Hello,

We sell pool equipment online and want to add a cordless robot that vacuums flat pool floors on its own. Our customers have small private pools and no patience for cables, apps or service visits. It sits at the cheap end of our range, so cost decides most arguments. We plan 30,000 a year.

The pools are up to 50 m² and 3 m deep, with chlorinated water up to 35 °C. On one charge the robot should sweep three times that area. It has to turn back at walls by itself, and the owner should be able to adjust its route to the pool. It should run for 90 minutes, hold 4 litres of wet debris (4 kg), and keep back sand from 0.2 mm. It must be protected to IP68, stand summers in the sun, and stop by itself when it is out of the water.

It must use the 7.4 V supply of our cordless range, at 20 W in work, and recharge within 8 hours from our 8.4 V, 0.8 A charger. The charger's plug needs a keyed port of 10 x 19 mm with two 2.5 mm pins, 9 mm apart.

Parcels get thrown about and we pay for every return. The robot must fit a space of 560 x 400 x 380 mm, weigh no more than 5 kg empty, and survive a 0.8 m drop in its carton. Owners lift it out full, by hand: the water should run out while the dirt stays in. Emptying and rinsing must need no tools.

The manufacturer is a general appliance maker with machining, sheet metal, plastics and assembly. It buys castings, extrusions, springs, rubber, textiles, electronics and battery packs from outside.

Please send us a design we can quote for tooling.

Regards,
Product manager, pool range

## Design

**What the pool and the parcel ask**

Three loads matter. Lifted full, the robot weighs 4.3 + 4 = 8.3 kg, or 81 N at the handle. At 3 m, water presses with 29 kPa on everything dry. In the carton, the heavy parts must not break loose. In the water there is little force, but only 20 W for both suction and travel.

**1. Let the pump's jet drive the robot**

Geared wheel motors would steer well, but two of them add two sealed shafts and their control to a cheap product. The pump has to throw its water out anyway. One motor therefore does everything, through one shaft seal, and the four wheels run free.

I expect 54 l/min, or 0.9 kg/s. The nozzle is 28 mm wide and 22 mm high, about 560 mm² net. Filled evenly, it gives 0.9 × 1.6 m/s = 1.4 N; an uneven jet may reach 2 N. I estimate 15 m/min at 2 N, hence about 12.5 m/min at 1.4 N.

**2. Turn the whole head to reverse**

Two fixed nozzles with a valve would need wall sensing and an actuator. Instead, motor, battery and electronics sit in a dry head that swivels on the deck, so no lead crosses the joint.

The jet's line passes 25 mm beside the swivel axis. It turns the head with 1.4 × 25 = 35 N·mm, against an estimated 25 N·mm of friction. A finger on the paddle's hub holds the head against one of two posts. While the robot travels, drag lays the paddle back. At a wall the drag ends, the buoyant PP paddle rises through up to 90 degrees, and the half-round finger clears the post. The head swings half a turn to the other post, and the robot drives back.

**3. Make the runs differ**

The rear axle swings between 0 and 7 degrees on a king pin 90 mm off the middle, so drag takes it to one stop or the other. With a 291 mm wheelbase, the skewed run has a radius of 291 / tan 7° = 2.4 m. Fixed fins deflect the jet at the front. At the rear, the owner sets a fin tray up to 15 degrees either way; a 25 N wave washer holds it.

**4. Catch the dirt below the filter**

The chamber measures 248 x 204 mm and is mostly 92 to 99 mm high, roughly 4.7 litres. Two staggered mouths of 18 x 120 mm sweep 184 mm. EPDM flaps 1 mm thick drop shut over them when the pump stops. Each flap also has a tongue under a central drain: suction shuts it, and water opens it when the robot is lifted. Drain and filter use polyester mesh with 0.18 mm openings, moulded into PP frames. Ribs 3 mm thick keep a clogged filter from bulging far and serve as grips.

**5. Keep the head dry at 3 m**

The sealed base plugs into the housing with a 3 mm O-ring in a 2.4 mm gland, a squeeze of 20 %. Water pushes the base further in with 29 kPa × 0.019 m² = 550 N, so it doesn't load the six screws. A 3 mm steel plate backs the base's 2.5 mm floor and spreads the motor's heat over it.

The switch is a magnet over a reed switch, so it needs no hole. Probes and charging contacts go in from outside over O-rings, and water presses their collars on.

**6. Size pump and battery together**

The impeller is 30.6 mm across and needs an estimated 0.038 N·m at 3,000 rpm: 0.038 × 314 = 12 W. The 540-size motor is rated for exactly that torque, with a peak of 0.12 N·m, and draws 20 W. The motor's own bearings carry the impeller; there is no reducer.

Four 18650 cells of 2.5 Ah give 7.4 V × 5 Ah = 37 Wh. The somewhat cheaper 2 Ah cells would give 29.6 Wh, which at 20 W lasts 89 minutes at best. The pack stands ahead of the swivel axis, so a steel weight behind it trims the head. The board stops the motor when the probes are dry, and allows charging only between 0 and 45 °C.

**7. Carry the lift through simple hooks**

The load runs from handle to base, bottom plate and neck. Two lugs on the neck hold a twist-on locking plate under the deck. Two clasps join cover and tub. Even if they bore the full 81 N, evenly shared, that would be 41 N on each. The grip lies behind the swivel axis, so the robot hangs tilted and bends neck and hooks as well; the lifting test must cover this. Springy arms only keep the clasps shut, and the owner opens them by hand.

**8. Choose materials for sun, water and knocks**

ASA serves for the shells and wheels because it stands sunlight. Acetal serves for swivel ring, locking plate, rollers and posts, which slide or take knocks. Sunlit acetal and PP pieces need UV-stabilised grades. Chlorine attacks acetal, so it must be aged in pool water at 35 °C, and replaced if it cracks. Wet axles, screws and ballast are 316 stainless. The wave washer and the paddle's pin are still 301, which pits sooner, and should become 316 too. Galvanised and zinc-plated steel stay in the dry head.

**Making 30,000 a year**

- Shells, wheels, frames, impeller and other plastic pieces: injection moulded. Walls are mostly 2.2 to 3 mm, with draft and rounded inside corners. Slides are kept to pieces with side features, such as housing, sealed base, bottom plate, clasps and paddle.
- Axle beams: PP moulded over turned axles, keyed by two grooves.
- Motor plate: stamped in a progressive die.
- Flaps, pads and meshes: die-cut from sheet.
- Trim weight and ballast: sawn from bar.
- Probes and charging contacts: one cold-headed pin, four per robot.
- Bought: motor, pack, seals, reed switch, magnet, LED, spring pin, washers, screws and the carton's moulded-pulp insert. The board is assembled and varnished.

**Assembly and service**

1. Fit contacts, reed switch, lamp, port cap, slider and trim to the housing.
2. Screw motor and weight to their plate. Set this on the sealed base, then add carrier, pack and board.
3. Plug in the leads. Loops of spare wire allow this before the housing goes down, and no two sockets are alike. Close the head and leak-test it.
4. Fit impeller, bottom plate and paddle.
5. Fit flaps, drain plate, axles, rollers, ballast and skid plates to the tub, then lay in the filter.
6. Screw posts and fins to the cover, set the head on and twist the locking plate home.
7. Join cover and tub, then fit clasps, wheels and hub caps.

The owner opens two clasps and lifts out the filter. To reach the impeller, twist off the locking plate and undo four screws. Changing the pack means opening the sealed head and repeating the leak test.

**Check against the brief**

| Target | Verdict |
|---|---|
| 560 x 400 x 380 mm | Met: 500 x about 355 x 340 mm, with the rear axle swung |
| 5 kg empty | Met: 4.3 kg |
| 4 litres, 4 kg | Met for volume: about 4.7 litres; lifting full to be tested |
| Sand from 0.2 mm | Missed for picking up coarse sand, which the mouths may leave behind. Keeping sand back is to be tested: the 0.18 mm mesh is fine enough, but the frame's seat and the flaps may leak, and would then need sealing lips |
| 90 minutes | Not shown: 37 / 20 = 1.85 h, or 111 minutes when full. The cells fill only to 4.1 V, which commonly costs 10 to 15 %; 111 × 0.85 = 94 minutes remain, with little left for ageing, so a timed run must confirm the 90 minutes; if it falls short, the pack needs cells above 2.5 Ah |
| 7.4 V, 20 W | Voltage met: two cells in series, 2 × 3.7 V. Power to be measured: 7.4 V × 2.7 A = 20 W at the estimated torque |
| 150 m² a charge | To be tested: 12.5 × 0.184 × 94 = 216 m², less turning time, overlap and the drag of the skirts |
| Turning at walls, adjustable route | Adjustment met, 15 degrees each way; turning to be tested |
| IP68, 3 m, 35 °C | To be tested; I expect the motor near 75 °C and the pack near 45 °C |
| Sun and chlorine | To be tested |
| Stops out of water | Provided by the probes; to be tested |
| Charge within 8 hours | 5 / 0.8 = 6.3 h, plus the final taper; to be tested |
| Charger port | Sizes met: 10 x 19 mm, two 2.5 mm pins 9 mm apart. The key, corner radii of 4.6 and 1.2 mm, must be matched to your plug's drawing |
| Drains when lifted | To be tested with leaves on the mesh |
| Emptying without tools | Met: two clasps open by hand, and the filter lies loose under the cover |
| 0.8 m carton drop | To be tested |
| Cheap product | Not costed; parts and tooling must be priced against a target we need from you |

The weak spots follow from using one small pump. The head's turning moment is only about 1.4 times the expected friction, so grit in the swivel could stall it. If trials with grit show this, the jet must pass further from the axis. The mouths stand 12 mm off the floor without brush or skirt, and water enters them at 0.9 l/s / 4,320 mm² = 0.2 m/s; coarse sand may stay behind. Each mouth therefore needs a soft skirt that reaches nearly to the floor, and perhaps a narrower opening; trials with sand and leaves must set both, because skirts drag on a jet of only 1.4 N. The skirts' gap over the floor, their stiffness and their fastening to the tub have still to be worked out. The model that follows doesn't have these skirts yet, and they must be in it before it is released for tooling. The motor has no spare continuous torque, so the impeller's real need must be measured; above 0.038 N·m, a smaller impeller is needed, or a stronger motor efficient enough to stay within 20 W. In a drop, the heavy head hangs on a 42 mm neck, so a moulded-pulp insert in the carton must hold the head from all sides; its shape has still to be drawn.

design.py (build123d, millimetres) builds the pieces and their assembly, and ends with product, the parts list, where each made piece names the folder of its shop programs. Part 1 of 3:

FILE: design.py
"""Cordless pool floor cleaner, driven by the jet of its own pump. x runs from tail to nose, z is up, the head turns about z."""
import math
from functools import cache

from build123d import *


DRAFT, RIB_DRAFT, SHUT_DRAFT = 1, 0.6, 3  # the last where steel shuts on steel
WALL, COVER_WALL, THIN = 2.8, 3, 2.2
COVE, THIN_COVE, ROOT_R = WALL / 2, THIN / 2, 0.7  # inside corners between walls, and at the roots of ribs
PLAY = 0.3  # between moulded pieces that move or nest
VESTIGE = 0.5  # what a gate leaves standing, at most

# Thread-forming screws 2.9 and their bosses
SCREW_D, PILOT_D, CLEAR_D, BOSS_D, HEAD_ROOM_D = 2.9, 2.3, 3.3, 6.6, 7.2
SHORT, LONG, LUG = 9.5, 13, 2.5  # the two lengths, and the wall under a head
PILOT_DEPTH = SHORT - LUG + 0.8
WASHER_D, WASHER_T, STOUT_D, STOUT_PILOT_D, STOUT_BOSS_D = 16, 1.2, 3.5, 2.8, 7.8  # a penny washer takes the 3.5 screw

# Body outline, one quarter: x, y, height of the seam, how far the tub tucks in at its foot
PLAN = [(243, 0, 91, 14), (241.5, 34, 91, 14), (238, 63, 91, 14), (233, 88, 78, 12), (221, 106, 74, 7), (197, 124.5, 104, 4), (167, 138, 125, 3),
        (126, 151.5, 126, 3), (84, 163, 95, 2), (42, 169.5, 74, 1.5), (0, 171, 74, 1.5)]
FLOOR_Z, CHINE_Z, TOP_Z = 12, 46, 136
CHINE = [(58, -5), (34, 5), (20, 12), (FLOOR_Z - 1, 20)]  # the tub's flank under the chine: height, inset

# Cover: a crowned deck, sloping flanks and four wheel arches
CROWN_Z, CROWN_R, SHOULDER_Y = 159.5, 485, 62
SHOULDER_SLOPE, SHOULDER_ROUND, NOSE_SLOPE, NOSE_FROM, NOSE_RUN = 0.07, 0.004, 0.53, 110, 125
DECK_XS, DECK_YS = [0, 45, 90, 135, 180, 225, 270], [0, 25, 44, 54, 62, 71, 84, 105, 140, 190]  # stations of its sections
FLANK, FLANK_Z, FLANK_RUN, CREASE_R = [(0, 171), (42, 168.5), (84, 158.5), (126, 147), (180, 143), (280, 170)], 79, 0.58, 6
ARCH = [(34, 45), (52, 67), (73, 87), (90, 102), (110, 120), (132, 133), (153, 136.5), (179, 133), (196, 126), (212, 115), (224, 102), (234, 86), (247, 45)]
ARCH_Y, ARCH_SKEW, ARCH_FALL, VALLEY_R, SKIRT_Z = 184, 0.26, 0.1, 7, 58
SEAT_Z, SEAT_R, SEAM_GAP, RIM_R = 155.5, 80, 0.3, 1.2
FIN_PLATE = [(110, -60), (214, -45, 9), (214, 45, 9), (110, 60), (110, 47), (126, 43), (126, -43), (110, -47)]
FIN_PLATE_SINK, FIN_PLATE_SCREWS = 5.5, [(140, -22), (140, 22), (186, -22), (186, 22)]  # screwed from below
FIN_FIELD, FIN_FIELD_X, FIN_FIELD_DEEP = [(165, -47), (205, -40), (205, 40), (165, 47)], (178, 205), 3
NOSE_POCKET, NOSE_POCKET_Z = [(226, -11.5), (238, -6.5), (238, 6.5), (226, 11.5)], 94
LOCATOR_X, LOCATOR = 232, (3.4, 9)
VENTS, VENT_D = [(80, -30), (80, 30), (0, 50)], 2.5  # the last lies under the head
PASS_D, PASS_PITCH, PASS_FLOOR, PASS_Y = 3, 5.8, 0.9, 51.5  # air passes over the suction wall
DECK_RIBS, DECK_RIB_R, DECK_RIB_Z = 6, (43, 118), 143

# Stop posts
POST_FOOT, POST_Y, POST_Z, POST_TILT, POST_SCREW_Y = [(-16.5, 94), (16.5, 94), (11, 127), (-11, 127)], 110.5, 146.2, 24.3, 113
POST_BLADE = [(98, 149, 0), (126.5, 136.5, 0), (134.5, 160, 12), (133, 170, 6), (119.2, 170, 3), (116, 152.5, 6)]
POST_SEAT_Z, POST_EDGE, POST_BLEND = POST_Z - 12, 1.4, 3
POST_X, POST_T, POST_GUSSET = -2.3, 3.8, [(-2, 136, 0), (-2, 166, 0), (-3, 166, 0), (-6, 149, 8), (-10.5, 141, 0), (-10.5, 136, 0)]

# Tub
WELL = [(71, 0), (75.5, 45), (80, 73), (90, 93), (104, 108), (122, 119), (143, 123), (166, 122), (183, 116), (193, 95), (197, 56), (200, 0)]
WELL_Y, WELL_AT, WELL_FLARE, WELL_R = 104, 148, 0.0019, 2.5
END_RECESS, END_RECESS_X = [(-98, 10, 0), (98, 10, 0), (60, 67, 8), (-60, 67, 8)], (192, 205)
STEP_X, STEP_Z, TONGUE_X, TONGUE_Y, TONGUE_Z = 126, 28, 50, 22, 19
BUMPER_X, BUMPER_Y, BUMPER_Z, BUMPER_SLOTS = 250, 31, (75, 89.5), [(-19, 17), (0, 14), (19, 17)]
CHAMBER_X, CHAMBER_Y, CHAMBER_R, FILTER_Z = 124.2, 102, 3, 114  # 4.7 litres
SILL_X, SILL_Y, SILL_Z = TONGUE_X - WALL, CHAMBER_Y - 1.6, 19  # the raised floor that carries the mouths
SILL_TOP = SILL_Z + WALL
MOUTH_X, MOUTH_Y, MOUTH_W, MOUTH_L, MOUTH_SLIT = 36.5, 32, 18, 120, 3  # the two are staggered, and sweep 184
DRAIN_W, DRAIN_L, DRAIN_WINDOW, DRAIN_WINDOWS_Y = 17, 124, (9, 24), (17, 44)
FLAP_T, FLAP_SQUEEZE, FLAP_STRIP, FLAP_LAP, HINGE_W, HINGE_NECK = 1, 0.2, (9, 20), 4, 5, 6
FLAP_SCREWS = [(s * sum(FLAP_STRIP) / 2, s * y) for s in (1, -1) for y in (-56, -8, 40, 88)]
FLAP_ROOT, FLAP_END = FLAP_STRIP[1] + 0.5 + HINGE_W / 2, MOUTH_Y + MOUTH_L / 2 + FLAP_LAP
FLAP_OPEN, FLAP_IN_WORK, DRAIN_OPEN = 70, 50, 60  # 45 Pa bend a flap's three necks 50 degrees, which leaves a gap of 17
DRAIN_PLATE, STANDOFF_D = (2 * FLAP_STRIP[1], 2 * FLAP_END), 6
MESH_T, FILTER_T, FILTER_BAYS, DRAIN_MESH_Z, FILTER_MESH_Z = 0.3, 3.2, (4, 3), 1, 1.1
FILTER_RIB_T, FILTER_RIB_Z, FILTER_RIB_INSET, FILTER_RIB_RUN, FILTER_RIB_R = 3, 18, 3, 5, 4  # the ribs' sloping ends clear the cover's wall
DRAIN_MESH, FILTER_MESH = (DRAIN_WINDOW[0] + 9, DRAIN_L - 4), (2 * CHAMBER_X - 6, 2 * CHAMBER_Y - 6)
SKID_HALF = [(STEP_X + 0.6, -103, 2), (178, -103, 10), (186, -107, 10), (217, -107, 5), (217, -85, 4), (194, -85, 3)]
SKID_RISE_X, SKID_RISE, SKID_EDGE = 170, 12.5, 0.5
SKID_SCREWS = [(98, -11, TONGUE_Z), (98, 11, TONGUE_Z), (184.5, -55, STEP_Z), (184.5, 55, STEP_Z)]
BALLAST, BALLAST_X = (12, 50, 12), 135.2  # flooded, the robot weighs 480 g under water
BALLAST_Z = STEP_Z - BALLAST[2] - PLAY
ROLLER_D, ROLLER_W, ROLLER_PIN_D, ROLLER_PIN_L = 22, 10, 3.8, 17
ROLLER_SEAT_L = ROLLER_PIN_L + 4 * VESTIGE  # the window's sides stop the roller, so the gate on its pin's end runs free
ROLLERS = [(68, 0, TONGUE_Z), (202, -96, STEP_Z), (202, 96, STEP_Z)]  # x, y and the face that closes the seat

# Clasps
CLASP_W, CLASP_BACK_Y, CLASP_HINGE, CLASP_PIN_D, CLASP_PIN_X, CLASP_OPEN = 77, 139, (147, 24), 5, 48, 31
CLASP_FACE = [(142, 12.2, 0), (157.5, 12.5, 8), (169.8, CHINE_Z, 4), (170.3, 74, 5), (157, 98.4, 3.5), (142, 98.8, 0)]
CLASP_INSIDE = [(130, 14, 0), (155.8, 14.9, 5.5), (166.5, 44.4, 2), (166.7, 75.4, 6), (155.4, 96.2, 1.2), (130, 96.7, 0)]
CLASP_LIP_Y, CLASP_CHEEK_Z, EAR_T, CLASP_RIBS_X = 144.5, 66, 2.6, 17
HOOK_RIB, HOOK_RIBS_X = [(157.5, 71), (169, 71), (156, 98), (153.3, 98)], (-22, 0, 22)
CLASP_WINDOW, CLASP_WINDOW_Z, CLASP_WINDOW_Y, CLASP_PANEL = (61, 18), 61, 157, (67, 26)
POCKET_Y, LEDGE_Y, LEDGE_Z, POCKET_EDGE = 141, 152.5, 91.5, 1.5
CATCH = [(147.6, 90.5), (151.9, 90.5), (151.8, 94.5), (149.9, 96.2), (148.5, 96.2), (147.7, 94.9)]  # on the cover's ledge
RIDGE = [(147.2, 89.5), (150.4, 87.2), (151, 87.2), (152.1, 88), (152.1, 89.5)]  # under the ledge
SNAP_BUMP = [(145.8, 86.8), (150.9, 86.8), (148.8, 88.3), (148.4, 88.3)]  # clicks in 1.1 behind the ridge, on ramps of 30 and 36 degrees
SNAP_X, SNAP_W, SNAP_T, SNAP_ROOT, SNAP_BEND = 32, 6, 1.3, (160, 86.2), 8  # its arm, and how far that bends, in degrees
KEEPER_AT, KEEPER_Z = (52.5, 144), CLASP_HINGE[1] - CLASP_PIN_D / 2 - 0.2  # washers that keep the hinge pins in
HEEL_STOP_Y, HEEL_ROOM_Z = 136.6, 22.5  # the recess whose back the open clasp's heel meets

# Wheels and axles
AXLE_X, AXLE_Z, WHEEL_Y, GROOVES, GROOVE_DEEP = 145.5, 56.5, 154, 36, 1.7
TREAD = [(0, 21, 0), (54.4, 18.4, 13), (56.8, -4, 60), (55.4, -20, 0)]
CRESCENT_R, CRESCENT_TIP, CRESCENT_DEEP = (20.5, 42), (29.5, 29), 3
CAP_D, CAP_T, CAP_Z, HUB_R, HUB_Z, HOOK_W, HOOK_BARB = 34, 2, 18.3, 15, 10, 3.6, 0.6
AXLE_D, AXLE_SCREW_D, AXLE_SCREW_L, BEAM_D, COLLAR_D = 8, 4, 8, 14, 24  # ISO 7045 M4 screws under the caps
AXLE_HALF, AXLE_CHAMFER, TAP_DEPTH, TAP_DRILL_D, TAP_DRILL_DEPTH = WHEEL_Y + HUB_Z + PLAY, 0.5, 9, 3.3, 11
AXLE_GROOVE, AXLE_GROOVE_Y = (7, 2), 129  # diameter and width; keys the axle in its beam
BEAM_HALF, BEAM_FOOT = WHEEL_Y + TREAD[-1][1] - 2 - 2 * PLAY, AXLE_Z - BEAM_D / 2 - 0.2
KING_Y, KING_D, KING_L, STEER = 90, 9, 7, 7  # king pin off the middle

# Fins
FIN = [(128.4, 140.5, 0), (190.5, 113, 0), (186, 182, 27), (143.5, 196, 6)]
FIN_PITCH, FIN_SKEW, FIN_T, FIN_EDGE, FIN_BLEND = 41, -3, 3.6, 0.8, 3
TRAY_X, TRAY_Z, TRAY_TILT, TRAY_ENDS, TRAY_Y, TRAY_SET = -160, 150.5, 10.7, (-223, -132), 41, 15
TRAY_FIN = [(-222.5, 163.4, 0), (-132.4, 146.4, 0), (-142, 196, 5), (-191, 205, 32)]
TRAY_FINS_Y, TRAY_LEDGE = (38.8, -3, -31), 7
PEDESTAL_R, PEDESTAL_Z, TRAY_PIN_D, TRAY_STOP, WAVE_GAP = 20, 141, 8, (12.5, 3.5), 0.6
WAVE_WASHER, WAVES = (8.2, 14, 0.15), 3  # 1.08 high when free
TRAY_PIN_Z = PEDESTAL_Z - LUG - WAVE_GAP

# Head: bottom plate, sealed base and housing
PLATE_Z, SPLIT_Z, BASE_Z, HEAD_R, BASE_T = 157, 172, 184, 80.5, 2.5
ROOF_Z, PUMP_FLOOR_Z = BASE_Z - BASE_T, PLATE_Z + BASE_T
TAIL_X, TAIL_Y, NOSE_X, TAIL_FLARE, TAIL_BLEND, REVEAL = -94, 23.5, 81.5, 32, 20, 0.6
TAIL_VENT, TAIL_VENT_D = (-87, 15), 5  # lets the air out from under the base
NOSE = [(NOSE_X, BASE_Z), (79, 210), (72, 243), (62, 274)]
SPINE = [NOSE[-1], (47, 288), (30, 301), (13, 312), (-4, 320.5), (-20, 326), (-38, 329.5), (-55, 330.4), (-72, 329.2), (-88, 325.6), (-106, 318.6), (-123, 309.5),
         (-140, 298), (-155, 285), (-164, 274)]
STRUT = [SPINE[-1], (-163.5, 263), (-156, 249), (-139, 231), (-122, 215), (-105, 200), (TAIL_X, 190)]
CHEEK = [(92, 208), (73, 241), (62, 256.5), (47, 273.5), (34, 286), (19, 297.5), (0, 309.5), (-27, 321), (-45, 324.5), (-66, 324)]
BAND = ([(90, 21), (20, 23), (-80, 23.5), (-175, 21.5)], [(90, 8), (20, 17), (-80, 18.3), (-175, 16.3)])  # half widths at the foot and at the top
TOWER = ([(88, 16), (64, 26.5), (40, 35.5), (5, 43), (-25, 44), (-48, 35.5), (-57, 19), (-59, 0)],
         [(80, 8), (53, 19), (30, 28), (2, 36.5), (-24, 39.5), (-43, 31), (-50.5, 16), (-52, 0)])
HEAD_TOP_Z, FACET_Z, FACET_Y, FACET_TILT = 340, 272, 41, 14
GRIP = [(-46, 206, 1), (-46, 296, 12), (-68, 312, 18), (-114, 292, 120), (-151, 268, 5), (-110, 233, 120), (-76, 215, 20)]  # the opening, at its narrowest
GRIP_FLARE, GRIP_WEB = 8, [(-92, 220, 0), (-54, 204, 0), (-54, 268, 0), (-66, 236, 40)]
HEAD_DECK_Z, HEAD_DECK_TILT, HEAD_LEAN = 199.5, 3.4, 5
BULGE_Z, BULGE = 191, [(26, 43), (84, 23.5)]  # y and radius
BULGE_BLEND, TOWER_BLEND, EDGE_R, HANDLE_R, PIP_AT = 9, 4.5, 1.5, 2, (-36, 23, 323.5)
CHANNEL_Y, CHANNEL_X, TIP_Z, TIP_T, STRUT_RIBS = 15.3, (-161.3, -53.5), 268, 2.5, (-10, 0, 10)
TRIM_Y, TRIM_ENDS, TRIM_SCREWS, TRIM_SEAT_Z = 16.3, (-162.5, -16), (-22.5, -155), 329
ROPE_SLOT, ROPE_SLOT_X = (2.4, 12), -159.8
HUMP = [(-92, 320, 0), (-15, 320, 0), (-22, 336, 5), (-52, 339.5, 150), (-81, 336, 12)]
TRACK_Z, SLIDER_X, SLIDER_TRAVEL, KNOB = 328.4, -45, 7, (17, 9)
SLIDER, SLIDER_TOP, BRAKE_PAD, BRAKE_PAD_X, BRAKE_SQUEEZE = (25, 11.5), 335, (5, 8, 3), SLIDER_X + 4, 1
MAGNET, MAGNET_X = (5, 2), SLIDER_X - 3.2  # 9 from a blade of the reed switch when on, 14 when off
LAMP_SINK, TETHER_SINK, LED_Z = 1.5, 2, 311.5
LAMP_X, LAMP, PORT_X, PORT, PORT_Z, CONTACT_Y = -1.5, (8, 25), 14.5, (10, 19), 303, 4.5
PORT_KEY = (4.6, 1.2)  # corner radii behind and ahead: the charger's plug fits one way only
LAMP_STEM_D, LAMP_STEM_Z = 6, LED_Z + 1  # bonded into a sleeve
TETHER_PLATE, TETHER_X = [(42.5, -13, 2), (59, -5, 4.5), (59, 5, 4.5), (42.5, 13, 2)], 48
PROBE_AT, PROBE_Z, PROBE_D, PROBE_L, PROBE_COLLAR_D, DIMPLE_AT = (59.5, 34.5), 200.6, 2.5, 5.5, 6, (50, 50)
# A pin goes in from outside, so that water and plug press its collar on; it is knurled, and sealed by an O-ring
PIN_SHANK, PIN_KNURL, PIN_HOLE_D, PIN_BARREL, PIN_SEAL, PIN_GLAND = 4.6, 2.5, 2.44, (2.2, 1.3, 3.6), (2.5, 1.5), (4.8, 2)
PIN_END = PIN_SHANK + PIN_BARREL[2] + 0.3
NOSE_NOTCH, BULGE_SLOT = (61.5, 8.5, 263), (68.5, 8, 201)  # back wall, width, floor
PORT_CAP, PORT_CAP_T, PORT_TAB, TETHER = (17, 24), 3.4, (4.5, 5), (4, 1.8)
PORT_BEAD, STUD, STUD_BARB = 0.4, (3, 3.6), 0.5
STRAP = [(20, 0.8), (30, 2.4), (40, 3), (TETHER_X + 1.5, 2)]  # x, and height over the spine
SEAL_BORE_R, SPIGOT_R, SPIGOT_Z, CORD, BASE_SEAL_D = 77.9, 75.5, 191.2, 3, 147  # the O-ring is stretched 2.7 % and squeezed a fifth
GLAND_Z, GLAND_R, LEAD_IN, LEAD_ANGLE = (185.6, 189.6), 0.5, 2.3, 20
HEAD_SCREWS = [(x, s * y) for x, y in ((52, 41.5), (0, 69), (-52, 41.5)) for s in (-1, 1)]
HEAD_SCREW_Z, SCREW_SEAL = 180, (3, 1.5)  # an O-ring round each screw
PLATE_DRAIN, PLATE_VENTS, PRY_NOTCHES = (36, 63), (-122, -58, 58, 122), (0, 45, 135, 225, 315)
FLOOR_DRAINS, PLATE_SAG = [(58, 0), (-58, 25), (-56, -39)], 0.9  # the underside is a flat cone, and bears next to the neck
PLATE_SCREW_R, PLATE_FLANK = 73, [(0, PLATE_Z, 0), (73.5, PLATE_Z, 5), (79.3, SPLIT_Z, 0), (0, SPLIT_Z, 0)]

# At 3000 rpm and 0.038 N m the pump moves 54 litres a minute; the jet's 1.4 N drive the robot at about 12.5 m a minute.
# The jet leaves askew, 25 off the swivel: 35 N mm turn the head against 25 of friction, and the wheels hold its side thrust from a friction of 0.2.
JET_SKEW, NOZZLE_Y, VANE_AT = 11, (-21, 7), (-93.2, -4)
NOZZLE_WALLS = [[(x, y - (x - TAIL_X) * math.tan(math.radians(JET_SKEW)), r) for x, r in corners] for y, corners in zip(NOZZLE_Y, (((-100, 0), (33, 35)), ((-19, 1), (-100, 0))))]
VOLUTE, VOLUTE_WALL, VOLUTE_LAP = [*NOZZLE_WALLS[0], (28, 26, 24), (-23, 23, 20), *NOZZLE_WALLS[1]], 2, 2
EYE_D, GUARD_T, IMPELLER_D, IMPELLER_Z, IMPELLER_HUB_Z, BLADES = 26, 1.6, 30, (160.7, 175.5), 169.5, 6
VANE_SHAPE = [(7.4, -0.9, 0), (13.2, 2.2, 8), (12, 9, 0), (10.3, 8.6, 0), (11.3, 3.1, 6), (6.7, 0.7, 0)]
NECK_R, LUG_R, LUG_W, LUG_T, TWIST = 21, 25, 16, 3.5, 110
RING_R, RING_Z, RING_T, DECK_HOLE_R = 36, 154, 2.3, 26
LOCK_R, LOCK_T, LOCK_LAND = 38, 3, (27, 29.5, 0.5)  # the land on which the floating head turns: from, to, height
LOCK_Z = RING_Z - COVER_WALL - PLAY - LOCK_LAND[2] - LOCK_T
LUG_TOP = LOCK_Z - 0.1
NECK_Z = LUG_TOP - LUG_T
MOTOR_D, MOTOR_L, MOTOR_BOSS, MOTOR_SCREW_Y = 35.8, 50, (13, 4.5), 12.5  # the face of a 540 motor
SHAFT_D, SHAFT_L, SHAFT_SHOULDER, SHAFT_LEAD = 5, 23, 11, (4.3, 1)  # a cone behind the shoulder opens the seal's lip
SHAFT_THREAD, SHAFT_FLAT, SHAFT_PLAY, SHAFT_WASHER = (3, 7), 1, 0.05, (3.2, 7, 0.5)  # its end is M3, for ISO 7089 washers and an ISO 10511 nut
LIP_SEAL = (11, 4)
MOTOR_PLATE_R, MOTOR_PLATE_T, NOTCH_W, NOTCH_TO_R, PLATE_HOLE_D, SINK_D = 72.5, 3, 9.5, 71, 3.4, 6.8  # for ISO 10642 M3 screws
MOTOR_Z = CARRIER_Z = BASE_Z + MOTOR_PLATE_T
SEAL_Z = MOTOR_Z - MOTOR_BOSS[1] - 0.2 - LIP_SEAL[1]
CARRIER_SCREWS = [(x, s * y) for x, y in ((-16, 46), (34, 31)) for s in (-1, 1)]
CARRIER = [(-55, -12), (-23, -53), (-9, -53), (41, -36), (41, 36), (-9, 53), (-23, 53), (-55, 12)]
WEIGHT, WEIGHT_X, WEIGHT_TAP = (25, 55), -38, (3, 8.5, 2.5, 11)  # balances the pack, and leaves the head 0.4 N of lift; the thread and its depth, the drill and its depth
PACK, PACK_X, PAD, PAD_T, PAD_SQUEEZE = (37, 37, 68), 39.5, (28, 28), 3, 1  # four 18650 cells, 18 x 65
PACK_Z = MOTOR_Z + PAD_T - PAD_SQUEEZE
PAD_TOP = PACK_Z + PACK[2] + PAD_T - PAD_SQUEEZE
BOARD, BOARD_X, BOARD_Z, BOARD_T, BOARD_SCREWS = (58, 60), -13, 256, 1.6, [(-36, -20), (-36, 20), (10, -25), (10, 25)]
BOARD_CORNER, BOARD_HOLE_D = 4, 3.2
REED, REED_X, REED_Y, REED_Z = (5, 18, 10), -42.5, 5, 315.6  # the magnet passes over a blade, clear of the blind middle
REED_SCREW_X = REED_X + 7
# Sockets on the board: x, y, the way of their row, pitch, pins. They are JST VH, XH, PH, ZH and GH, no two alike, so that no leads can be swapped
SOCKETS = {"J1": (9, 0, 90, 3.96, 3), "J2": (-13, 21, 0, 3.96, 2), "J3": (-11, 0, 90, 2.5, 2), "J4": (-2, 0, 90, 2, 2), "J5": (-29, 0, 90, 1.5, 2), "J6": (-18, 0, 90, 1.25, 2)}
PLUG_Z, TERMINAL_Z = BOARD_Z + BOARD_T + 17, MOTOR_Z + MOTOR_L + 4.5

# Paddle
PADDLE_ANGLE, PADDLE_LIFT, SLEEVE_D, SLEEVE_Y, PADDLE_HUB_D, STUB_D, HUB_END_Y, FINGER_Y, PEG_D, PEG_Y = 31, 90, 22, -92, 19, 13.8, -116, -127, 4, -99
BLADE = [(-8, -93.2, 0), (-12.5, -93.2, 0), (-12.5, -84, 1), (-51, -81, 5), (-62, -54, 4), (-131, -54, 12), (-117, -113, 46), (-62, -129, 150), (-8, -125.8, 0)]
BLADE_T, FINGER_X, BUTTONS, BUTTON_STEPS, BUTTON_BORE = 2.5, 0.6, [(-117, -65), (-95, -64)], ((19, 1), (14, 3.5), (11.5, 6)), 7
# The hub runs on the stub's root and on a thin spigot next to the finger: friction acts on 6.3 mm times its coefficient, the post on 2.7 mm or more
STUB_END_Y, PIVOT_D, SLEEVE_BLEND = -107, 4, 3.5
PEG_L, PEG_OUT = 16, 9.6  # an ISO 13337 spring pin in a drilled hole


def tan(angle):
    return math.tan(math.radians(angle))


def outline(points, inset=0.0, radius=0.0):
    """A closed outline through corners (x, y) or (x, y, radius), listed anticlockwise and moved inward by inset."""
    bends = []
    for before, here, after in zip(points[-1:] + points[:-1], points, points[1:] + points[:1]):
        at = Vector(*here[:2])
        come, go = (at - Vector(*before[:2])).normalized(), (Vector(*after[:2]) - at).normalized()
        turn = math.atan2(come.cross(go).Z, come.dot(go))
        left = Vector(-come.Y - go.Y, come.X + go.X).normalized()
        at += left * (inset / math.cos(turn / 2))
        r = here[2] if len(here) > 2 else radius
        r = r and max(r - math.copysign(1, turn) * inset, 0.3)
        reach, rise = r * abs(math.tan(turn / 2)), math.copysign(r / math.cos(turn / 2) - r, turn)
        bends.append((at - come * reach, at + left * rise, at + go * reach, r))
    edges = []
    for (start, middle, end, r), following in zip(bends, bends[1:] + bends[:1]):
        if r:
            edges.append(Edge.make_three_point_arc(start, middle, end))
        edges.append(Edge.make_line(end, following[0]))
    return Wire(edges)


def oblong(length, width, x=0.0, y=0.0):
    return [(x + i * length / 2, y + j * width / 2) for i, j in ((-1, -1), (1, -1), (1, 1), (-1, 1))]


def block(points, z0, z1, draft=DRAFT, inset=0.0, radius=0.0, plane=Plane.XY):
    """The outline at z0, drawn up or down to z1; it narrows on the way by the draft."""
    ends = ((z0, inset), (z1, inset + abs(z1 - z0) * tan(draft)))
    return Solid.make_loft([plane.offset(z) * outline(points, k, radius) for z, k in ends], ruled=True)


def across(points, y0, y1, draft=0, inset=0.0, radius=0.0):
    """An outline in x and z, drawn from y0 to y1."""
    return block(points, -y0, -y1, draft, inset, radius, Plane.XZ)


def lengthwise(points, x0, x1, draft=0, inset=0.0, radius=0.0):
    """An outline in y and z, drawn from x0 to x1."""
    return block(points, x0, x1, draft, inset, radius, Plane.YZ)


def brick(x0, x1, y0, y1, z0, z1):
    return Solid.make_box(abs(x1 - x0), abs(y1 - y0), abs(z1 - z0), Plane((min(x0, x1), min(y0, y1), min(z0, z1))))


def rod(start, end, d, draft=0.0):
    """A cylinder, or a cone that has the diameter d at its start and narrows by the draft."""
    way = Vector(end) - Vector(start)
    foot = Plane(start, z_dir=way)
    return Solid.make_cone(d / 2, d / 2 - way.length * tan(draft), way.length, foot) if draft else Solid.make_cylinder(d / 2, way.length, foot)


def peg(x, y, z0, z1, d, draft=RIB_DRAFT):
    return rod((x, y, z0), (x, y, z1), d, draft)


def boss(x, y, end, root, d=BOSS_D):
    """A boss of the diameter d at its free end."""
    return peg(x, y, end, root, d, -RIB_DRAFT)


def rib(points, end, root, thick, radius=0.0):
    """A closed wall on an outline, of that thickness at its free edge."""
    return block(points, end, root, -RIB_DRAFT, -thick / 2, radius) - block(points, end, root, RIB_DRAFT, thick / 2, radius)


def spun(points, inset=0.0, angle=360):
    """An outline in r and z, turned about z."""
    return Solid.revolve(Face(Plane.XZ * outline(points, inset)), angle, Axis.Z)


def under(plane, by=0.0):
    """All that lies more than a distance under a plane."""
    return plane.offset(-by) * brick(-400, 400, -400, 400, -400, 0)


def sloping(x, z, angle):
    """A plane through (x, 0, z) that falls toward +x."""
    return Plane((x, 0, z), x_dir=(1, 0, -tan(angle)), z_dir=(tan(angle), 0, 1))


def shifted(points, inset):
    """The points of an open curve, moved to its left."""
    ways = [(Vector(*b) - Vector(*a)).normalized() for a, b in zip(points[:1] + points[:-1], points[1:] + points[-1:])]
    return [(x - inset * way.Y, y + inset * way.X) for (x, y), way in zip(points, ways)]


def along(table, x):
    """The value at x of a smooth curve through rows (x, value)."""
    k = min(max(sum(row[0] <= x for row in table) - 1, 0), len(table) - 2)
    (xa, va), (x0, v0), (x1, v1), (xb, vb) = table[max(k - 1, 0)], table[k], table[k + 1], table[min(k + 2, len(table) - 1)]
    run, t = x1 - x0, min(max((x - x0) / (x1 - x0), 0), 1)
    return (1 - t) ** 2 * ((1 + 2 * t) * v0 + t * run * (v1 - va) / (x1 - xa)) + t * t * ((3 - 2 * t) * v1 + (t - 1) * run * (vb - v0) / (xb - x0))


def twice(*shapes):
    """The shapes, and their copies half a turn about z."""
    return [*shapes, *(shape.rotate(Axis.Z, 180) for shape in shapes)]


def paired(*shapes):
    """The shapes, and their mirror images on the other side."""
    return [*shapes, *(shape.mirror(Plane.XZ) for shape in shapes)]


def folds(part):
    """Each edge between two faces, with its middle, their normals (the one that looks lower first) and the angle between these, which is negative in an inside corner."""
    faces = {}
    for face in part.faces():
        for edge in face.edges():
            faces.setdefault(edge, []).append(face)
    for edge, pair in faces.items():
        if len(pair) == 2:
            first, second = normals = [face.normal_at(edge @ 0.5) for face in pair]
            yield edge, edge @ 0.5, sorted(normals, key=lambda normal: normal.Z), math.copysign(first.get_angle(second), first.cross(second).dot(edge % 0.5))


def creases(part, test):
    """The sharp edges of a part that pass a test of their middle and their two faces' normals."""
    return ShapeList(edge for edge, middle, normals, angle in folds(part) if abs(angle) > 3 and test(middle, *normals))


def nooks(part, test=lambda at, low, high: True, room=False):
    """The inside corners of a part that pass such a test; of a room, the edges that leave inside corners where it is cut out."""
    return ShapeList(edge for edge, middle, normals, angle in folds(part) if (angle if room else -angle) > 35 and test(middle, *normals))


def coved(room, r, test=lambda at, low, high: True):
    """A room whose edges are rounded, so that it leaves round inside corners."""
    return room.fillet(r, nooks(room, test, room=True))


def ceiling(at, low, high):
    """The test for the edges round a room's top."""
    return high.Z > 0.9


def ground(at, low, high):
    """The test for the edges round a room's bottom."""
    return low.Z < -0.9


def ring_of(shape, count, start=0):
    return [shape.rotate(Axis.Z, start + 360 * k / count) for k in range(count)]


# ---------------------------------------------------------------- body
SWING = 2 * KING_Y * tan(STEER)  # of the axle beam, across from its king pin
POST_PLANE = Plane((0, POST_Y, POST_Z), x_dir=(1, 0, 0), z_dir=(0, tan(POST_TILT), 1))


def crown(x):
    return CROWN_Z - CROWN_R + math.sqrt(CROWN_R**2 - x * x)


def chord(x0, x1, drop=0.0):
    """The plane through the deck at x0, and through a point that far under it at x1."""
    return sloping(x0, crown(x0), math.degrees(math.atan2(crown(x0) - crown(x1) + drop, x1 - x0)))


FIN_PLATE_FLOOR = chord(FIN_PLATE[0][0], FIN_PLATE[1][0]).offset(-FIN_PLATE_SINK)


def deck_z(x, y):
    """The deck is crowned along its length; its shoulders fall faster toward nose and tail."""
    out = max(abs(y) - SHOULDER_Y, 0)
    return crown(x) - (SHOULDER_SLOPE + NOSE_SLOPE * (max(abs(x) - NOSE_FROM, 0) / NOSE_RUN) ** 2.4) * out - SHOULDER_ROUND * out * out


def closed(points, *corners, steps=None):
    """A spline through the points, closed by straight lines over the corners."""
    rest = [points[-1], *corners, points[0]]
    return Wire([Edge.make_spline(points, parameters=steps), *(Edge.make_line(a, b) for a, b in zip(rest, rest[1:]))])


def lengths(points):
    return [sum(map(math.dist, points[:k], points[1:])) for k in range(len(points))]


def both_ways(values):
    return [-v for v in values[:0:-1]] + values


@cache
def below_cover(depth):
    """All that lies more than depth under the cover's outside."""
    def section(x):
        slope = lambda y: math.hypot(deck_z(x + 1, y) - deck_z(x - 1, y), deck_z(x, y + 1) - deck_z(x, y - 1)) / 2
        ys = both_ways(DECK_YS)
        return closed([(x, y, deck_z(x, y) - depth * math.hypot(1, slope(y))) for y in ys], (x, ys[-1], -200), (x, ys[0], -200), steps=ys)

    def flank(z):
        line = [(-x, y) for x, y in FLANK[:0:-1]] + FLANK
        points = [(x, y - (z - FLANK_Z) * FLANK_RUN, z) for x, y in shifted(line, -depth * math.hypot(1, FLANK_RUN))]
        return closed(points, (line[-1][0], 300, z), (line[0][0], 300, z), steps=lengths(line))

    on_top = lambda at, low, high: low.Z > 0.01
    profile = [(x, ARCH_Y, z) for x, z in shifted(ARCH, -depth)]
    arch = Solid.extrude(Face(closed(profile, steps=lengths(ARCH))), Vector(-ARCH_SKEW, -1, -ARCH_FALL) * (ARCH_Y - SHOULDER_Y))
    with BuildPart() as skin:
        add(Solid.make_loft([section(x) for x in both_ways(DECK_XS)]))
        add(paired(Solid.make_loft([flank(30), flank(170)], ruled=True)), mode=Mode.SUBTRACT)
        add(brick(-260, 260, -ARCH_Y + 2, ARCH_Y - 2, SKIRT_Z, 200), mode=Mode.INTERSECT)
        fillet(creases(skin.part, on_top), CREASE_R - depth)
        add(twice(*paired(arch & brick(0, 260, 0, ARCH_Y - 2, SKIRT_Z, 200))))
        fillet(creases(skin.part, on_top), VALLEY_R + depth)
    return skin.part


def plan(z, inset):
    """The body's outline at a height; inset gives how far a point of it moves in, from the seam's height and the tuck there."""
    rows = [(x, -y, *rest) for x, y, *rest in PLAN[:0:-1]] + PLAN
    corners = [row[:2] for row in rows]
    points = [(x + (xs - x) * inset(*rest), y + (ys - y) * inset(*rest), z) for (x, y, *rest), (xs, ys) in zip(rows, shifted(corners, 1))]
    points[0], points[-1] = (0, *points[0][1:]), (0, *points[-1][1:])
    return Wire(twice(Edge.make_spline(points, [(1, 0, 0), (-1, 0, 0)], parameters=lengths(corners), scale=False)))


def plate_seat_z(x):
    """Where a fin plate's boss at x ends."""
    return round(crown(x)) - 14


def cover_pockets(grow=0.0):
    """What is sunk into the cover from above, grown by a wall."""
    sunk = [block(FIN_PLATE, 95, 160, -RIB_DRAFT, 0.1 - grow, 2.5) - under(FIN_PLATE_FLOOR, grow),
            block(POST_FOOT, 125, 165, -DRAFT, 0.1 - grow, 1.5) - under(POST_PLANE, LUG + grow),
            block(NOSE_POCKET, NOSE_POCKET_Z - grow, 112, -16, -0.7 * grow) & brick(0, 239.3 if grow else 260, -40, 40, 0, 120),
            block(oblong(CLASP_W + 1, 50, 0, POCKET_Y + 25), LEDGE_Z - grow, 140, -DRAFT, -grow, 1),
            *(peg(x, y, plate_seat_z(x) - grow * LUG / COVER_WALL, 150, HEAD_ROOM_D + 1.3 * grow, -RIB_DRAFT) for x, y in FIN_PLATE_SCREWS),
            peg(0, POST_SCREW_Y, POST_SEAT_Z - grow * LUG / COVER_WALL, 150, HEAD_ROOM_D + 1.3 * grow, -RIB_DRAFT)]
    seat = peg(0, 0, SEAT_Z - grow, 162, 2 * (SEAT_R + grow), -70) + peg(0, 0, RING_Z - grow, 160, 2 * (RING_R + PLAY + grow), -DRAFT)
    return [*twice(*sunk), seat]


def air_passes():
    """Under a post's foot and the horns of a fin plate, grooves lead the air of the outer bays over the suction wall: their places and floors."""
    return [(Location((0, CHAMBER_Y, 0), 90), POST_PLANE.offset(-LUG)), *((Pos(CHAMBER_X, s * PASS_Y), FIN_PLATE_FLOOR) for s in (-1, 1))]


def make_cover():
    rim = Solid.make_loft([plan(z, lambda seam, tuck: (z - seam) * tan(2) - 0.3) for z in (SKIRT_Z + 2, 165)], ruled=True)
    with BuildPart() as room:
        add(below_cover(COVER_WALL))
        add(cover_pockets(COVER_WALL), mode=Mode.SUBTRACT)
        # this wall presses the filter down and shuts the suction side off
        add(rib(oblong(2 * CHAMBER_X, 2 * CHAMBER_Y), FILTER_Z + FILTER_T, 160, 1.4, CHAMBER_R), mode=Mode.SUBTRACT)
        inner, outer = DECK_RIB_R
        add(ring_of(block(oblong(outer - inner, 1.5, (inner + outer) / 2), DECK_RIB_Z, 160, -RIB_DRAFT), DECK_RIBS), mode=Mode.SUBTRACT)
    with BuildPart() as cover:
        add(rim & below_cover(0))
        fillet(creases(cover.part, lambda at, low, high: abs(low.Z) < 0.15 and high.Z > 0.2), RIM_R)
        add(cover_pockets(), mode=Mode.SUBTRACT)
        fillet(creases(cover.part, lambda at, low, high: abs(at.X) < CLASP_W and abs(at.Y) > CLASP_BACK_Y and at.Z > LEDGE_Z + 2 and abs(low.Z) < 0.05 and high.Z > 0.3), POCKET_EDGE)
        add(room.part, mode=Mode.SUBTRACT)
        add(twice(block(oblong(CLASP_W + 0.9, 40, 0, LEDGE_Y + 20), 60, 140, -RIB_DRAFT)), mode=Mode.SUBTRACT)  # notches for the clasps
        for bead in (CATCH, RIDGE):
            add(twice(lengthwise(bead, -40, 40) & block(oblong(CLASP_W - 5, 20, 0, LEDGE_Y), LEDGE_Z - 5, 100, -RIB_DRAFT if bead is RIDGE else DRAFT)))
        for place, floor in air_passes():
            groove = place * block(oblong(PASS_PITCH + PASS_D + 0.6, PASS_D + 0.6), 160, 120, 0, radius=1) - under(floor, COVER_WALL - PASS_FLOOR)
            add(twice(*(cut & under(floor, -0.5) for cut in (groove, *(place * peg(s * PASS_PITCH / 2, 0, 120, 160, PASS_D, 0) for s in (-1, 1))))), mode=Mode.SUBTRACT)
        add(peg(RING_R + PLAY, 0, RING_Z, 160, 5 + 2 * PLAY), mode=Mode.SUBTRACT)  # clocks the smoothing ring
        holes = [peg(x, y, plate_seat_z(x) - 5, plate_seat_z(x) + 1, CLEAR_D, 0) for x, y in FIN_PLATE_SCREWS]
        holes += [peg(0, POST_SCREW_Y, POST_SEAT_Z - 5, POST_SEAT_Z + 1, CLEAR_D, 0), *(peg(x, y, 140, 160, VENT_D, 0) for x, y in VENTS)]
        holes += [block(oblong(*LOCATOR, LOCATOR_X), NOSE_POCKET_Z - 5, NOSE_POCKET_Z + 1, 0, -2 * PLAY, 1)]
        add([*twice(*holes), peg(0, 0, 145, 160, 2 * DECK_HOLE_R, 0)], mode=Mode.SUBTRACT)
    return cover.part


def hollow(pocket, grow=0.0):
    """A pocket in an underside has coves round its ceiling; grown by a wall, it gets them at its foot, with the room above."""
    return pocket if grow else coved(pocket, COVE, ceiling)


def wheel_well(grow):
    def section(y):
        points = [(x, y + (z - FLOOR_Z) * tan(RIB_DRAFT), z * (1 + WELL_FLARE * (y - WELL_AT))) for x, z in shifted(WELL, grow)]
        return Wire([Edge.make_spline(points, parameters=lengths(WELL)), Edge.make_line(points[-1], points[0])])

    return coved(Solid.make_loft([section(WELL_Y - grow), section(180)], ruled=True), COVE + grow, lambda at, low, high: at.Y < WELL_Y + 4 and at.Z > FLOOR_Z)


def axle_tunnel(grow):
    """Open below; its walls stop the axle beam when it stands straight and when it has swung."""
    half, swing = BEAM_D / 2 + 0.1, tan(STEER)
    points = [(AXLE_X - half, -112), (AXLE_X + half + 0.05 + (112 + KING_Y) * swing, -112), (AXLE_X + half + 0.05, KING_Y), (AXLE_X + half + 0.05, 112),
              (AXLE_X - half - (112 - KING_Y) * swing, 112), (AXLE_X - half, KING_Y)]
    return hollow(block(points, AXLE_Z + half + grow, 5, -DRAFT, half * tan(DRAFT) - grow), grow)


def tub_recesses(grow):
    """The two wheel wells, the recess and the step in the tub's nose half, grown by a wall."""
    near, far = END_RECESS_X
    recess = lengthwise(END_RECESS, 180, 260, -0.2, -grow) - under(Plane((near, 0, FLOOR_Z), x_dir=(0, 1, 0), z_dir=(END_RECESS[2][1] - FLOOR_Z, 0, near - far)), grow)
    return [*paired(wheel_well(grow)), coved(recess, COVE + grow, lambda at, low, high: at.X < far + 1 and at.Z > FLOOR_Z),
            hollow(block(oblong(150, 400, STEP_X + 75), STEP_Z + grow, 5, -DRAFT, -grow), grow)]


def tub_pockets(grow):
    """What else is sunk into that half from below, grown by a wall."""
    return [axle_tunnel(grow), hollow(block(oblong(100, 2 * TONGUE_Y, TONGUE_X + 50), TONGUE_Z + grow, 5, -DRAFT, -grow, 5), grow),
            hollow(block(oblong(ROLLER_D + 2, ROLLER_W + 2, ROLLERS[0][0]), TONGUE_Z + ROLLER_D / 2 - 1 + grow, 5, -DRAFT, -grow, 1.5), grow),
            block(oblong(CLASP_W + 1, 50, 0, CLASP_BACK_Y + 26.2), 138, 5, -RIB_DRAFT, -grow + 0.3, 1)]


def tub_seats(grow):
    """The seats in that half for a king pin and for a clasp's heel, grown by a wall."""
    return [peg(AXLE_X, KING_Y, AXLE_Z + BEAM_D / 2 + KING_L + 0.6 + grow, AXLE_Z, KING_D + 0.1 + 2 * grow, -RIB_DRAFT),
            block(oblong(CLASP_W + 0.6, 6, 0, HEEL_STOP_Y + 3), HEEL_ROOM_Z + grow, 5, -RIB_DRAFT, -grow, 0.3)]


def hinge_seats(grow):
    """The seats for a clasp's pins and for the washers that keep them in, grown by a wall."""
    return [*(peg(s * KEEPER_AT[0], KEEPER_AT[1], KEEPER_Z + grow, 5, WASHER_D + 1 + 2 * grow, -DRAFT) for s in (-1, 1)),
            block(oblong(2 * CLASP_PIN_X + 1, CLASP_PIN_D + PLAY, 0, CLASP_HINGE[0]), CLASP_HINGE[1] + CLASP_PIN_D / 2 + 0.1 + grow, 5, -RIB_DRAFT, -grow, 0.5)]


@cache
def tub_body(inset=0.0):
    """The tub as a solid, its outside moved in by inset."""
    foot = FLOOR_Z + inset

    def flank(z):
        return plan(z, lambda seam, tuck: inset + (seam - z) * tan(DRAFT) + tuck * ((TOP_Z - z) / (TOP_Z - FLOOR_Z)) ** 3 - tuck * ((TOP_Z - seam) / (TOP_Z - FLOOR_Z)) ** 3)

    bilge = Solid.make_loft([plan(z, lambda seam, tuck: k + 1.2 * inset) for z, k in CHINE[::-1]])
    with BuildPart() as body:
        add(Solid.make_loft([flank(z) for z in (foot, 53, 95, TOP_Z + inset)]))
        add(brick(-110, 110, -190, 190, FLOOR_Z - 0.5, CHINE[0][0] - 2) - bilge, mode=Mode.SUBTRACT)
        for recess in tub_recesses(inset):
            add(twice(recess), mode=Mode.SUBTRACT)
        if not inset:
            fillet(creases(body.part, lambda at, low, high: FLOOR_Z + 1 < at.Z < TOP_Z - 1 and abs(at.Y) > WELL_Y + 4 and 60 < abs(at.X) < 205 and low.get_angle(high) > 35), WELL_R)
            fillet(creases(body.part, lambda at, low, high: STEP_Z + 1 < at.Z < BUMPER_Z[0] and abs(at.X) > 215 and low.get_angle(high) > 35), WELL_R)
        for pocket in tub_pockets(inset):
            add(twice(pocket), mode=Mode.SUBTRACT)
        add(hollow(block(oblong(2 * SILL_X, 2 * SILL_Y), SILL_Z + inset, 5, -DRAFT, -inset, 5), inset), mode=Mode.SUBTRACT)
    return body.part


def below_seam(by=0.0):
    """All that lies under the tub's rim, which follows the cover's underside."""
    return below_cover(COVER_WALL).translate((0, 0, -SEAM_GAP - by)) + brick(-259, 259, -181, 181, -40, SKIRT_Z + 1)

def make_tub():
    blind = [*((*at, PILOT_D, BOSS_D) for at in SKID_SCREWS), *((s * KEEPER_AT[0], KEEPER_AT[1], KEEPER_Z, STOUT_PILOT_D, STOUT_BOSS_D) for s in (-1, 1))]
    bosses = [boss(x, y, z + PILOT_DEPTH + 3, z, d) for x, y, z, pilot, d in blind]
    in_chamber = lambda at: abs(at.X) < CHAMBER_X - 1 and abs(at.Y) < CHAMBER_Y - 1 and at.Z < FILTER_Z
    with BuildPart() as room:
        add(tub_body(WALL))
        add(rib(oblong(2 * CHAMBER_X, 2 * CHAMBER_Y), FILTER_Z, FLOOR_Z, 1.3, CHAMBER_R), mode=Mode.SUBTRACT)  # the debris chamber
        fillet(nooks(room.part, lambda at, low, high: at.Z < TOP_Z and not in_chamber(at), room=True), COVE)
        fillet(nooks(room.part, lambda at, low, high: in_chamber(at), room=True), THIN_COVE)
        add(twice(*tub_seats(WALL), *bosses[:len(SKID_SCREWS)]), mode=Mode.SUBTRACT)
        add(twice(block(oblong(*LOCATOR, LOCATOR_X), NOSE_POCKET_Z - 1, 60, -RIB_DRAFT, 0.2, 1)), mode=Mode.SUBTRACT)  # tongues that centre the cover
        fillet(nooks(room.part, lambda at, low, high: low.Z < -0.9 and at.Z < TOP_Z, room=True), ROOT_R)
        for seat in (*hinge_seats(WALL), *bosses[len(SKID_SCREWS):]):
            add(twice(seat), mode=Mode.SUBTRACT)
    with BuildPart() as bumper:
        add(block(oblong(30, 2 * BUMPER_Y, BUMPER_X - 15), *BUMPER_Z[::-1], radius=3))
        fillet(bumper.edges().group_by(Axis.Z)[0], 1.2)
        for y, width in BUMPER_SLOTS:
            add(block(oblong(20, width, BUMPER_X - 13.2, y), BUMPER_Z[1] + 1, BUMPER_Z[0] - 1, -DRAFT, radius=1), mode=Mode.SUBTRACT)
    with BuildPart() as tub:
        add(tub_body())
        for seat in (*tub_seats(0), *hinge_seats(0)):
            add(twice(seat), mode=Mode.SUBTRACT)
        add(twice(bumper.part))
        add(room.part, mode=Mode.SUBTRACT)
        add(twice(brick(-44, 44, CLASP_BACK_Y - 8, 180, LEDGE_Z - COVER_WALL - PLAY, 140)), mode=Mode.SUBTRACT)  # room for the cover's pockets
        # this rib holds the front axle straight
        add(block(oblong(SWING + 1, 2, AXLE_X + (BEAM_D + SWING) / 2 + 0.65, -KING_Y), AXLE_Z - 4, AXLE_Z + BEAM_D / 2 + 1, -RIB_DRAFT))
        # suction mouths and drain
        collar = oblong(MOUTH_W + 4.6, MOUTH_L + 3.6, MOUTH_X + 0.5, MOUTH_Y)
        add(twice(block([(x, y, 5 * (x < MOUTH_X)) for x, y in collar], FLOOR_Z, SILL_Z + 1, -DRAFT)))
        add([boss(x, y, SILL_TOP - PILOT_DEPTH - 0.8, SILL_Z + 1) for x, y in FLAP_SCREWS])
        fillet(nooks(tub.part, lambda at, low, high: abs(at.X) < SILL_X and abs(at.Y) < SILL_Y and low.Z < -0.9), ROOT_R)
        add(twice(block(oblong(6, MOUTH_SLIT, MOUTH_X - MOUTH_W / 2, MOUTH_Y), SILL_Z, FLOOR_Z - 1, -DRAFT)), mode=Mode.SUBTRACT)  # lets the air out from under the sill
        add(twice(block(oblong(MOUTH_W, MOUTH_L, MOUTH_X, MOUTH_Y), FLOOR_Z - 1, SILL_TOP + 1, radius=3.2)), mode=Mode.SUBTRACT)
        add(block(oblong(DRAIN_W, DRAIN_L), SILL_Z - 1, SILL_TOP + 1, radius=1.5), mode=Mode.SUBTRACT)
        add([peg(x, y, SILL_TOP + 0.1, SILL_TOP - PILOT_DEPTH + 0.8, PILOT_D) for x, y in FLAP_SCREWS], mode=Mode.SUBTRACT)
        add(twice(*(peg(x, y, z - 0.1, z + PILOT_DEPTH + 1.2, pilot) for x, y, z, pilot, d in blind)), mode=Mode.SUBTRACT)
        add(twice(*(block(oblong(ROLLER_D + 1, ROLLER_W + 1.6, x, y), z - 1, z + WALL + 0.5, radius=1) for x, y, z in ROLLERS[1:])), mode=Mode.SUBTRACT)
        add(twice(peg(0, (CHAMBER_Y + CLASP_BACK_Y) / 2, FLOOR_Z - 1, FLOOR_Z + WALL + 1, 8)), mode=Mode.SUBTRACT)  # drains the side bay
        add(below_seam().fuse(*twice(brick(PLAN[0][0] + 1, BUMPER_X + 1, -BUMPER_Y - 1, BUMPER_Y + 1, BUMPER_Z[0], BUMPER_Z[1] + 0.2))), mode=Mode.INTERSECT)
    return tub.part


def skid_body(inset=0.0):
    rise = sloping(SKID_RISE_X, FLOOR_Z, -SKID_RISE)
    points = [(x, s * y, max(r, 1.8 * inset)) for s in (1, -1) for x, y, r in SKID_HALF[::s]]
    main = block(points, STEP_Z + inset, FLOOR_Z + inset, inset=inset) - under(rise, -inset)
    reach = STEP_X - TONGUE_X + 6 - 6 * bool(inset)
    return main + block(oblong(reach, 2 * TONGUE_Y - 1, TONGUE_X + 0.5 + reach / 2), TONGUE_Z + inset, FLOOR_Z + inset, inset=inset, radius=4.5)


def roller_z(seat):
    return seat - ROLLER_PIN_D / 2 - 0.2


def make_skid_plate():
    """Closes an end of the tub from below: it keeps the axle beam, three rollers and a ballast bar in."""
    with BuildPart() as room:
        add([coved(bay, THIN_COVE, ground) for bay in skid_body(THIN).solids()])
        add([boss(x, y, z, FLOOR_Z, HEAD_ROOM_D + 3.6) for x, y, z in SKID_SCREWS], mode=Mode.SUBTRACT)
        add(rib(oblong(BALLAST[0] + 2.2, BALLAST[1] + 2.2, BALLAST_X), STEP_Z - 4, FLOOR_Z, 1.4), mode=Mode.SUBTRACT)
        add([block(oblong(8, ROLLER_SEAT_L + 2.6, x, y), z, FLOOR_Z, -RIB_DRAFT) for x, y, z in ROLLERS], mode=Mode.SUBTRACT)
        add([block(oblong(BALLAST[0] + 2, 1.6, BALLAST_X, y), BALLAST_Z, FLOOR_Z, -RIB_DRAFT) for y in (-BALLAST[1] / 3, BALLAST[1] / 3)], mode=Mode.SUBTRACT)
    with BuildPart() as skid:
        add(skid_body())
        chamfer(creases(skid.part, lambda at, low, high: high.Z > 0.9 and at.X < STEP_X + 1 and (at.Z > TONGUE_Z + 1 or at.X < STEP_X - 1)), SKID_EDGE)  # clears the tub's coves
        add(room.part, mode=Mode.SUBTRACT)
        relief = block(oblong(4, 4 * TONGUE_Y, STEP_X - 1.2), TONGUE_Z, STEP_Z + 1, -DRAFT)  # over the tongue, where the parting steps down
        add(relief & block(oblong(20, 2 * TONGUE_Y - 0.8, STEP_X), TONGUE_Z - 1, STEP_Z + 2, -SHUT_DRAFT), mode=Mode.SUBTRACT)
        add(boss(AXLE_X, KING_Y, BEAM_FOOT, FLOOR_Z + 1, KING_D + 4))
        add(block(oblong(SWING + 9, 1.8, AXLE_X + SWING / 2, -KING_Y + 8), BEAM_FOOT, FLOOR_Z + 1, -RIB_DRAFT))  # the beam's free end slides on this rib
        fillet(nooks(skid.part, lambda at, low, high: high.Z > 0.9 and STEP_X + 3 < at.X < ROLLERS[1][0] - 8 and abs(at.Y) > BALLAST[1] / 2 + 5), ROOT_R)
        add(peg(AXLE_X, KING_Y, BEAM_FOOT + 0.1, FLOOR_Z - 1, KING_D + PLAY, -RIB_DRAFT), mode=Mode.SUBTRACT)
        for x, y, z in SKID_SCREWS:
            add([peg(x, y, z - LUG, FLOOR_Z - 1, HEAD_ROOM_D, -RIB_DRAFT), peg(x, y, z + 1, z - LUG - 1, CLEAR_D, 0)], mode=Mode.SUBTRACT)
        for x, y, z in ROLLERS:
            add(block(oblong(ROLLER_D + 1, ROLLER_W + 0.8, x, y), FLOOR_Z - 1, z + 1, -RIB_DRAFT, radius=1), mode=Mode.SUBTRACT)
            seat = [(x - 2.05, z - ROLLER_PIN_D - 0.3, 1.8), (x + 2.05, z - ROLLER_PIN_D - 0.3, 1.8), (x + 2.2, z + 1, 0), (x - 2.2, z + 1, 0)]
            add(across(seat, y - ROLLER_SEAT_L / 2, y + ROLLER_SEAT_L / 2), mode=Mode.SUBTRACT)
    return skid.part


def make_roller():
    rim, half = ROLLER_D / 2, ROLLER_W / 2
    with BuildPart() as roller:
        add(spun([(0, -half, 0), (rim - 1.4, -half, 0), (rim + 0.3, 0, 7), (rim - 1.4, half, 1.5), (0, half, 0)]))
        add(peg(0, 0, half - 2, -half - 1, 2 * rim - 5.6, -3), mode=Mode.SUBTRACT)
        add([peg(0, 0, half - 1.5, s * ROLLER_PIN_L / 2, ROLLER_PIN_D + 0.15) for s in (-1, 1)])
        chamfer(roller.edges().group_by(Axis.Z)[0] + roller.edges().group_by(Axis.Z)[-1], 0.4)
    return roller.part


def make_ballast():
    with BuildPart() as bar:
        Box(*BALLAST, align=(Align.CENTER, Align.CENTER, Align.MIN))
    return bar.part


def flap_cuts():
    """A flap's outline, and the ends of the two slots that leave three necks as its hinge."""
    (inner, outer), start, tip = FLAP_STRIP, 2 * MOUTH_Y - FLAP_END, MOUTH_X + MOUTH_W / 2 + FLAP_LAP
    back, reach, side = -DRAIN_L / 2 - FLAP_LAP, -DRAIN_W / 2 + 2, DRAIN_L / 2 - 2
    corners = [(inner, back, 2), (outer, back, 2), (outer, start, 1), (tip, start, 3), (tip, FLAP_END, 3), (inner, FLAP_END, 3),
               (inner, side, 1), (reach, side, 2), (reach, 1.5, 2), (inner, 1.5, 1)]
    ends = (HINGE_NECK + HINGE_W) / 2, FLAP_END - MOUTH_Y - HINGE_NECK - HINGE_W / 2
    return corners, [[(FLAP_ROOT, MOUTH_Y + s * y) for y in ends] for s in (-1, 1)]


def make_inlet_flap():
    """Its leaf lies on a suction mouth: the flow lifts it, and it drops shut on the debris when the pump stops.
    Its tongue lies under the drain: suction holds it shut, and the water opens it when the robot is lifted.."""
    corners, slots = flap_cuts()
    with BuildPart() as flap:
        with BuildSketch():
            add(Face(outline(corners)))
            for start, end in slots:
                SlotCenterPoint((Vector(start) + Vector(end)) / 2, end, HINGE_W, mode=Mode.SUBTRACT)
            with Locations(*[(x, y) for x, y in FLAP_SCREWS if x > 0]):
                Circle(STANDOFF_D / 2 + 0.1, mode=Mode.SUBTRACT)
        extrude(amount=FLAP_T)
    return flap.part


def mesh_sheet(size, radius):
    with BuildPart() as sheet:
        with BuildSketch():
            RectangleRounded(*size, radius)
        extrude(amount=MESH_T)
    return sheet.part


def make_drain_mesh():
    return mesh_sheet(DRAIN_MESH, 3)


def make_filter_mesh():
    return mesh_sheet(FILTER_MESH, CHAMBER_R)


def make_drain_plate():
    """Clamps both flaps, and lets the water out through its mesh when the robot is lifted."""
    with BuildPart() as plate:
        add(block(oblong(*DRAIN_PLATE), 0, LUG, radius=4))
        add(twice(block(oblong(2 * FLAP_STRIP[0] - 0.4, 3, 0, DRAIN_L / 2 + 2), 0, FLAP_SQUEEZE - FLAP_T)))  # close the ends between the flaps
        add([peg(x, y, 0, FLAP_SQUEEZE - FLAP_T, STANDOFF_D, 0) for x, y in FLAP_SCREWS])  # the screws clamp through these, not through the rubber
        add(twice(*(block(oblong(*DRAIN_WINDOW, 0, y), -2, 3, 0, radius=2) for y in DRAIN_WINDOWS_Y)), mode=Mode.SUBTRACT)
        add(make_drain_mesh().translate((0, 0, DRAIN_MESH_Z)), mode=Mode.SUBTRACT)
        with Locations(*FLAP_SCREWS):
            Cylinder(CLEAR_D / 2, 3 * LUG, mode=Mode.SUBTRACT)
    return plate.part


def filter_rib(half):
    """A rib along x that stands on the mesh, between seats so far from the middle."""
    foot, end = FILTER_MESH_Z + MESH_T, half - FILTER_RIB_INSET
    side = [(-end, foot), (end, foot), *((s * (end - FILTER_RIB_RUN), FILTER_RIB_Z, FILTER_RIB_R) for s in (1, -1))]
    return across(side, -FILTER_RIB_T, FILTER_RIB_T) & block(oblong(2 * half, FILTER_RIB_T), foot, FILTER_RIB_Z + 1)


def make_filter_frame():
    """Its ribs keep a clogged mesh flat against the pump's full suction, and serve as grips."""
    seat = oblong(2 * CHAMBER_X, 2 * CHAMBER_Y)
    with BuildPart() as frame:
        add(block(seat, 0, FILTER_T, inset=-3, radius=CHAMBER_R))
        add(rib(oblong(2 * CHAMBER_X - 3.6, 2 * CHAMBER_Y - 3.6), -5, 0.5, 1.4, CHAMBER_R - 1.8))  # enters the chamber
        add(block(seat, -1, FILTER_T + 1, 0, 7, CHAMBER_R), mode=Mode.SUBTRACT)
        along_x, along_y = FILTER_BAYS
        add([filter_rib(CHAMBER_Y).rotate(Axis.Z, 90).translate(((2 * k / along_x - 1) * CHAMBER_X, 0, 0)) for k in range(1, along_x)])
        add([filter_rib(CHAMBER_X).translate((0, (2 * k / along_y - 1) * CHAMBER_Y, 0)) for k in range(1, along_y)])
        add(make_filter_mesh().translate((0, 0, FILTER_MESH_Z)), mode=Mode.SUBTRACT)
    return frame.part


CHEEK_TOP = Plane((0, CLASP_INSIDE[3][0], CLASP_CHEEK_Z), x_dir=(1, 0, 0), z_dir=(0, -tan(SHUT_DRAFT), 1))  # of a clasp; the parting follows it
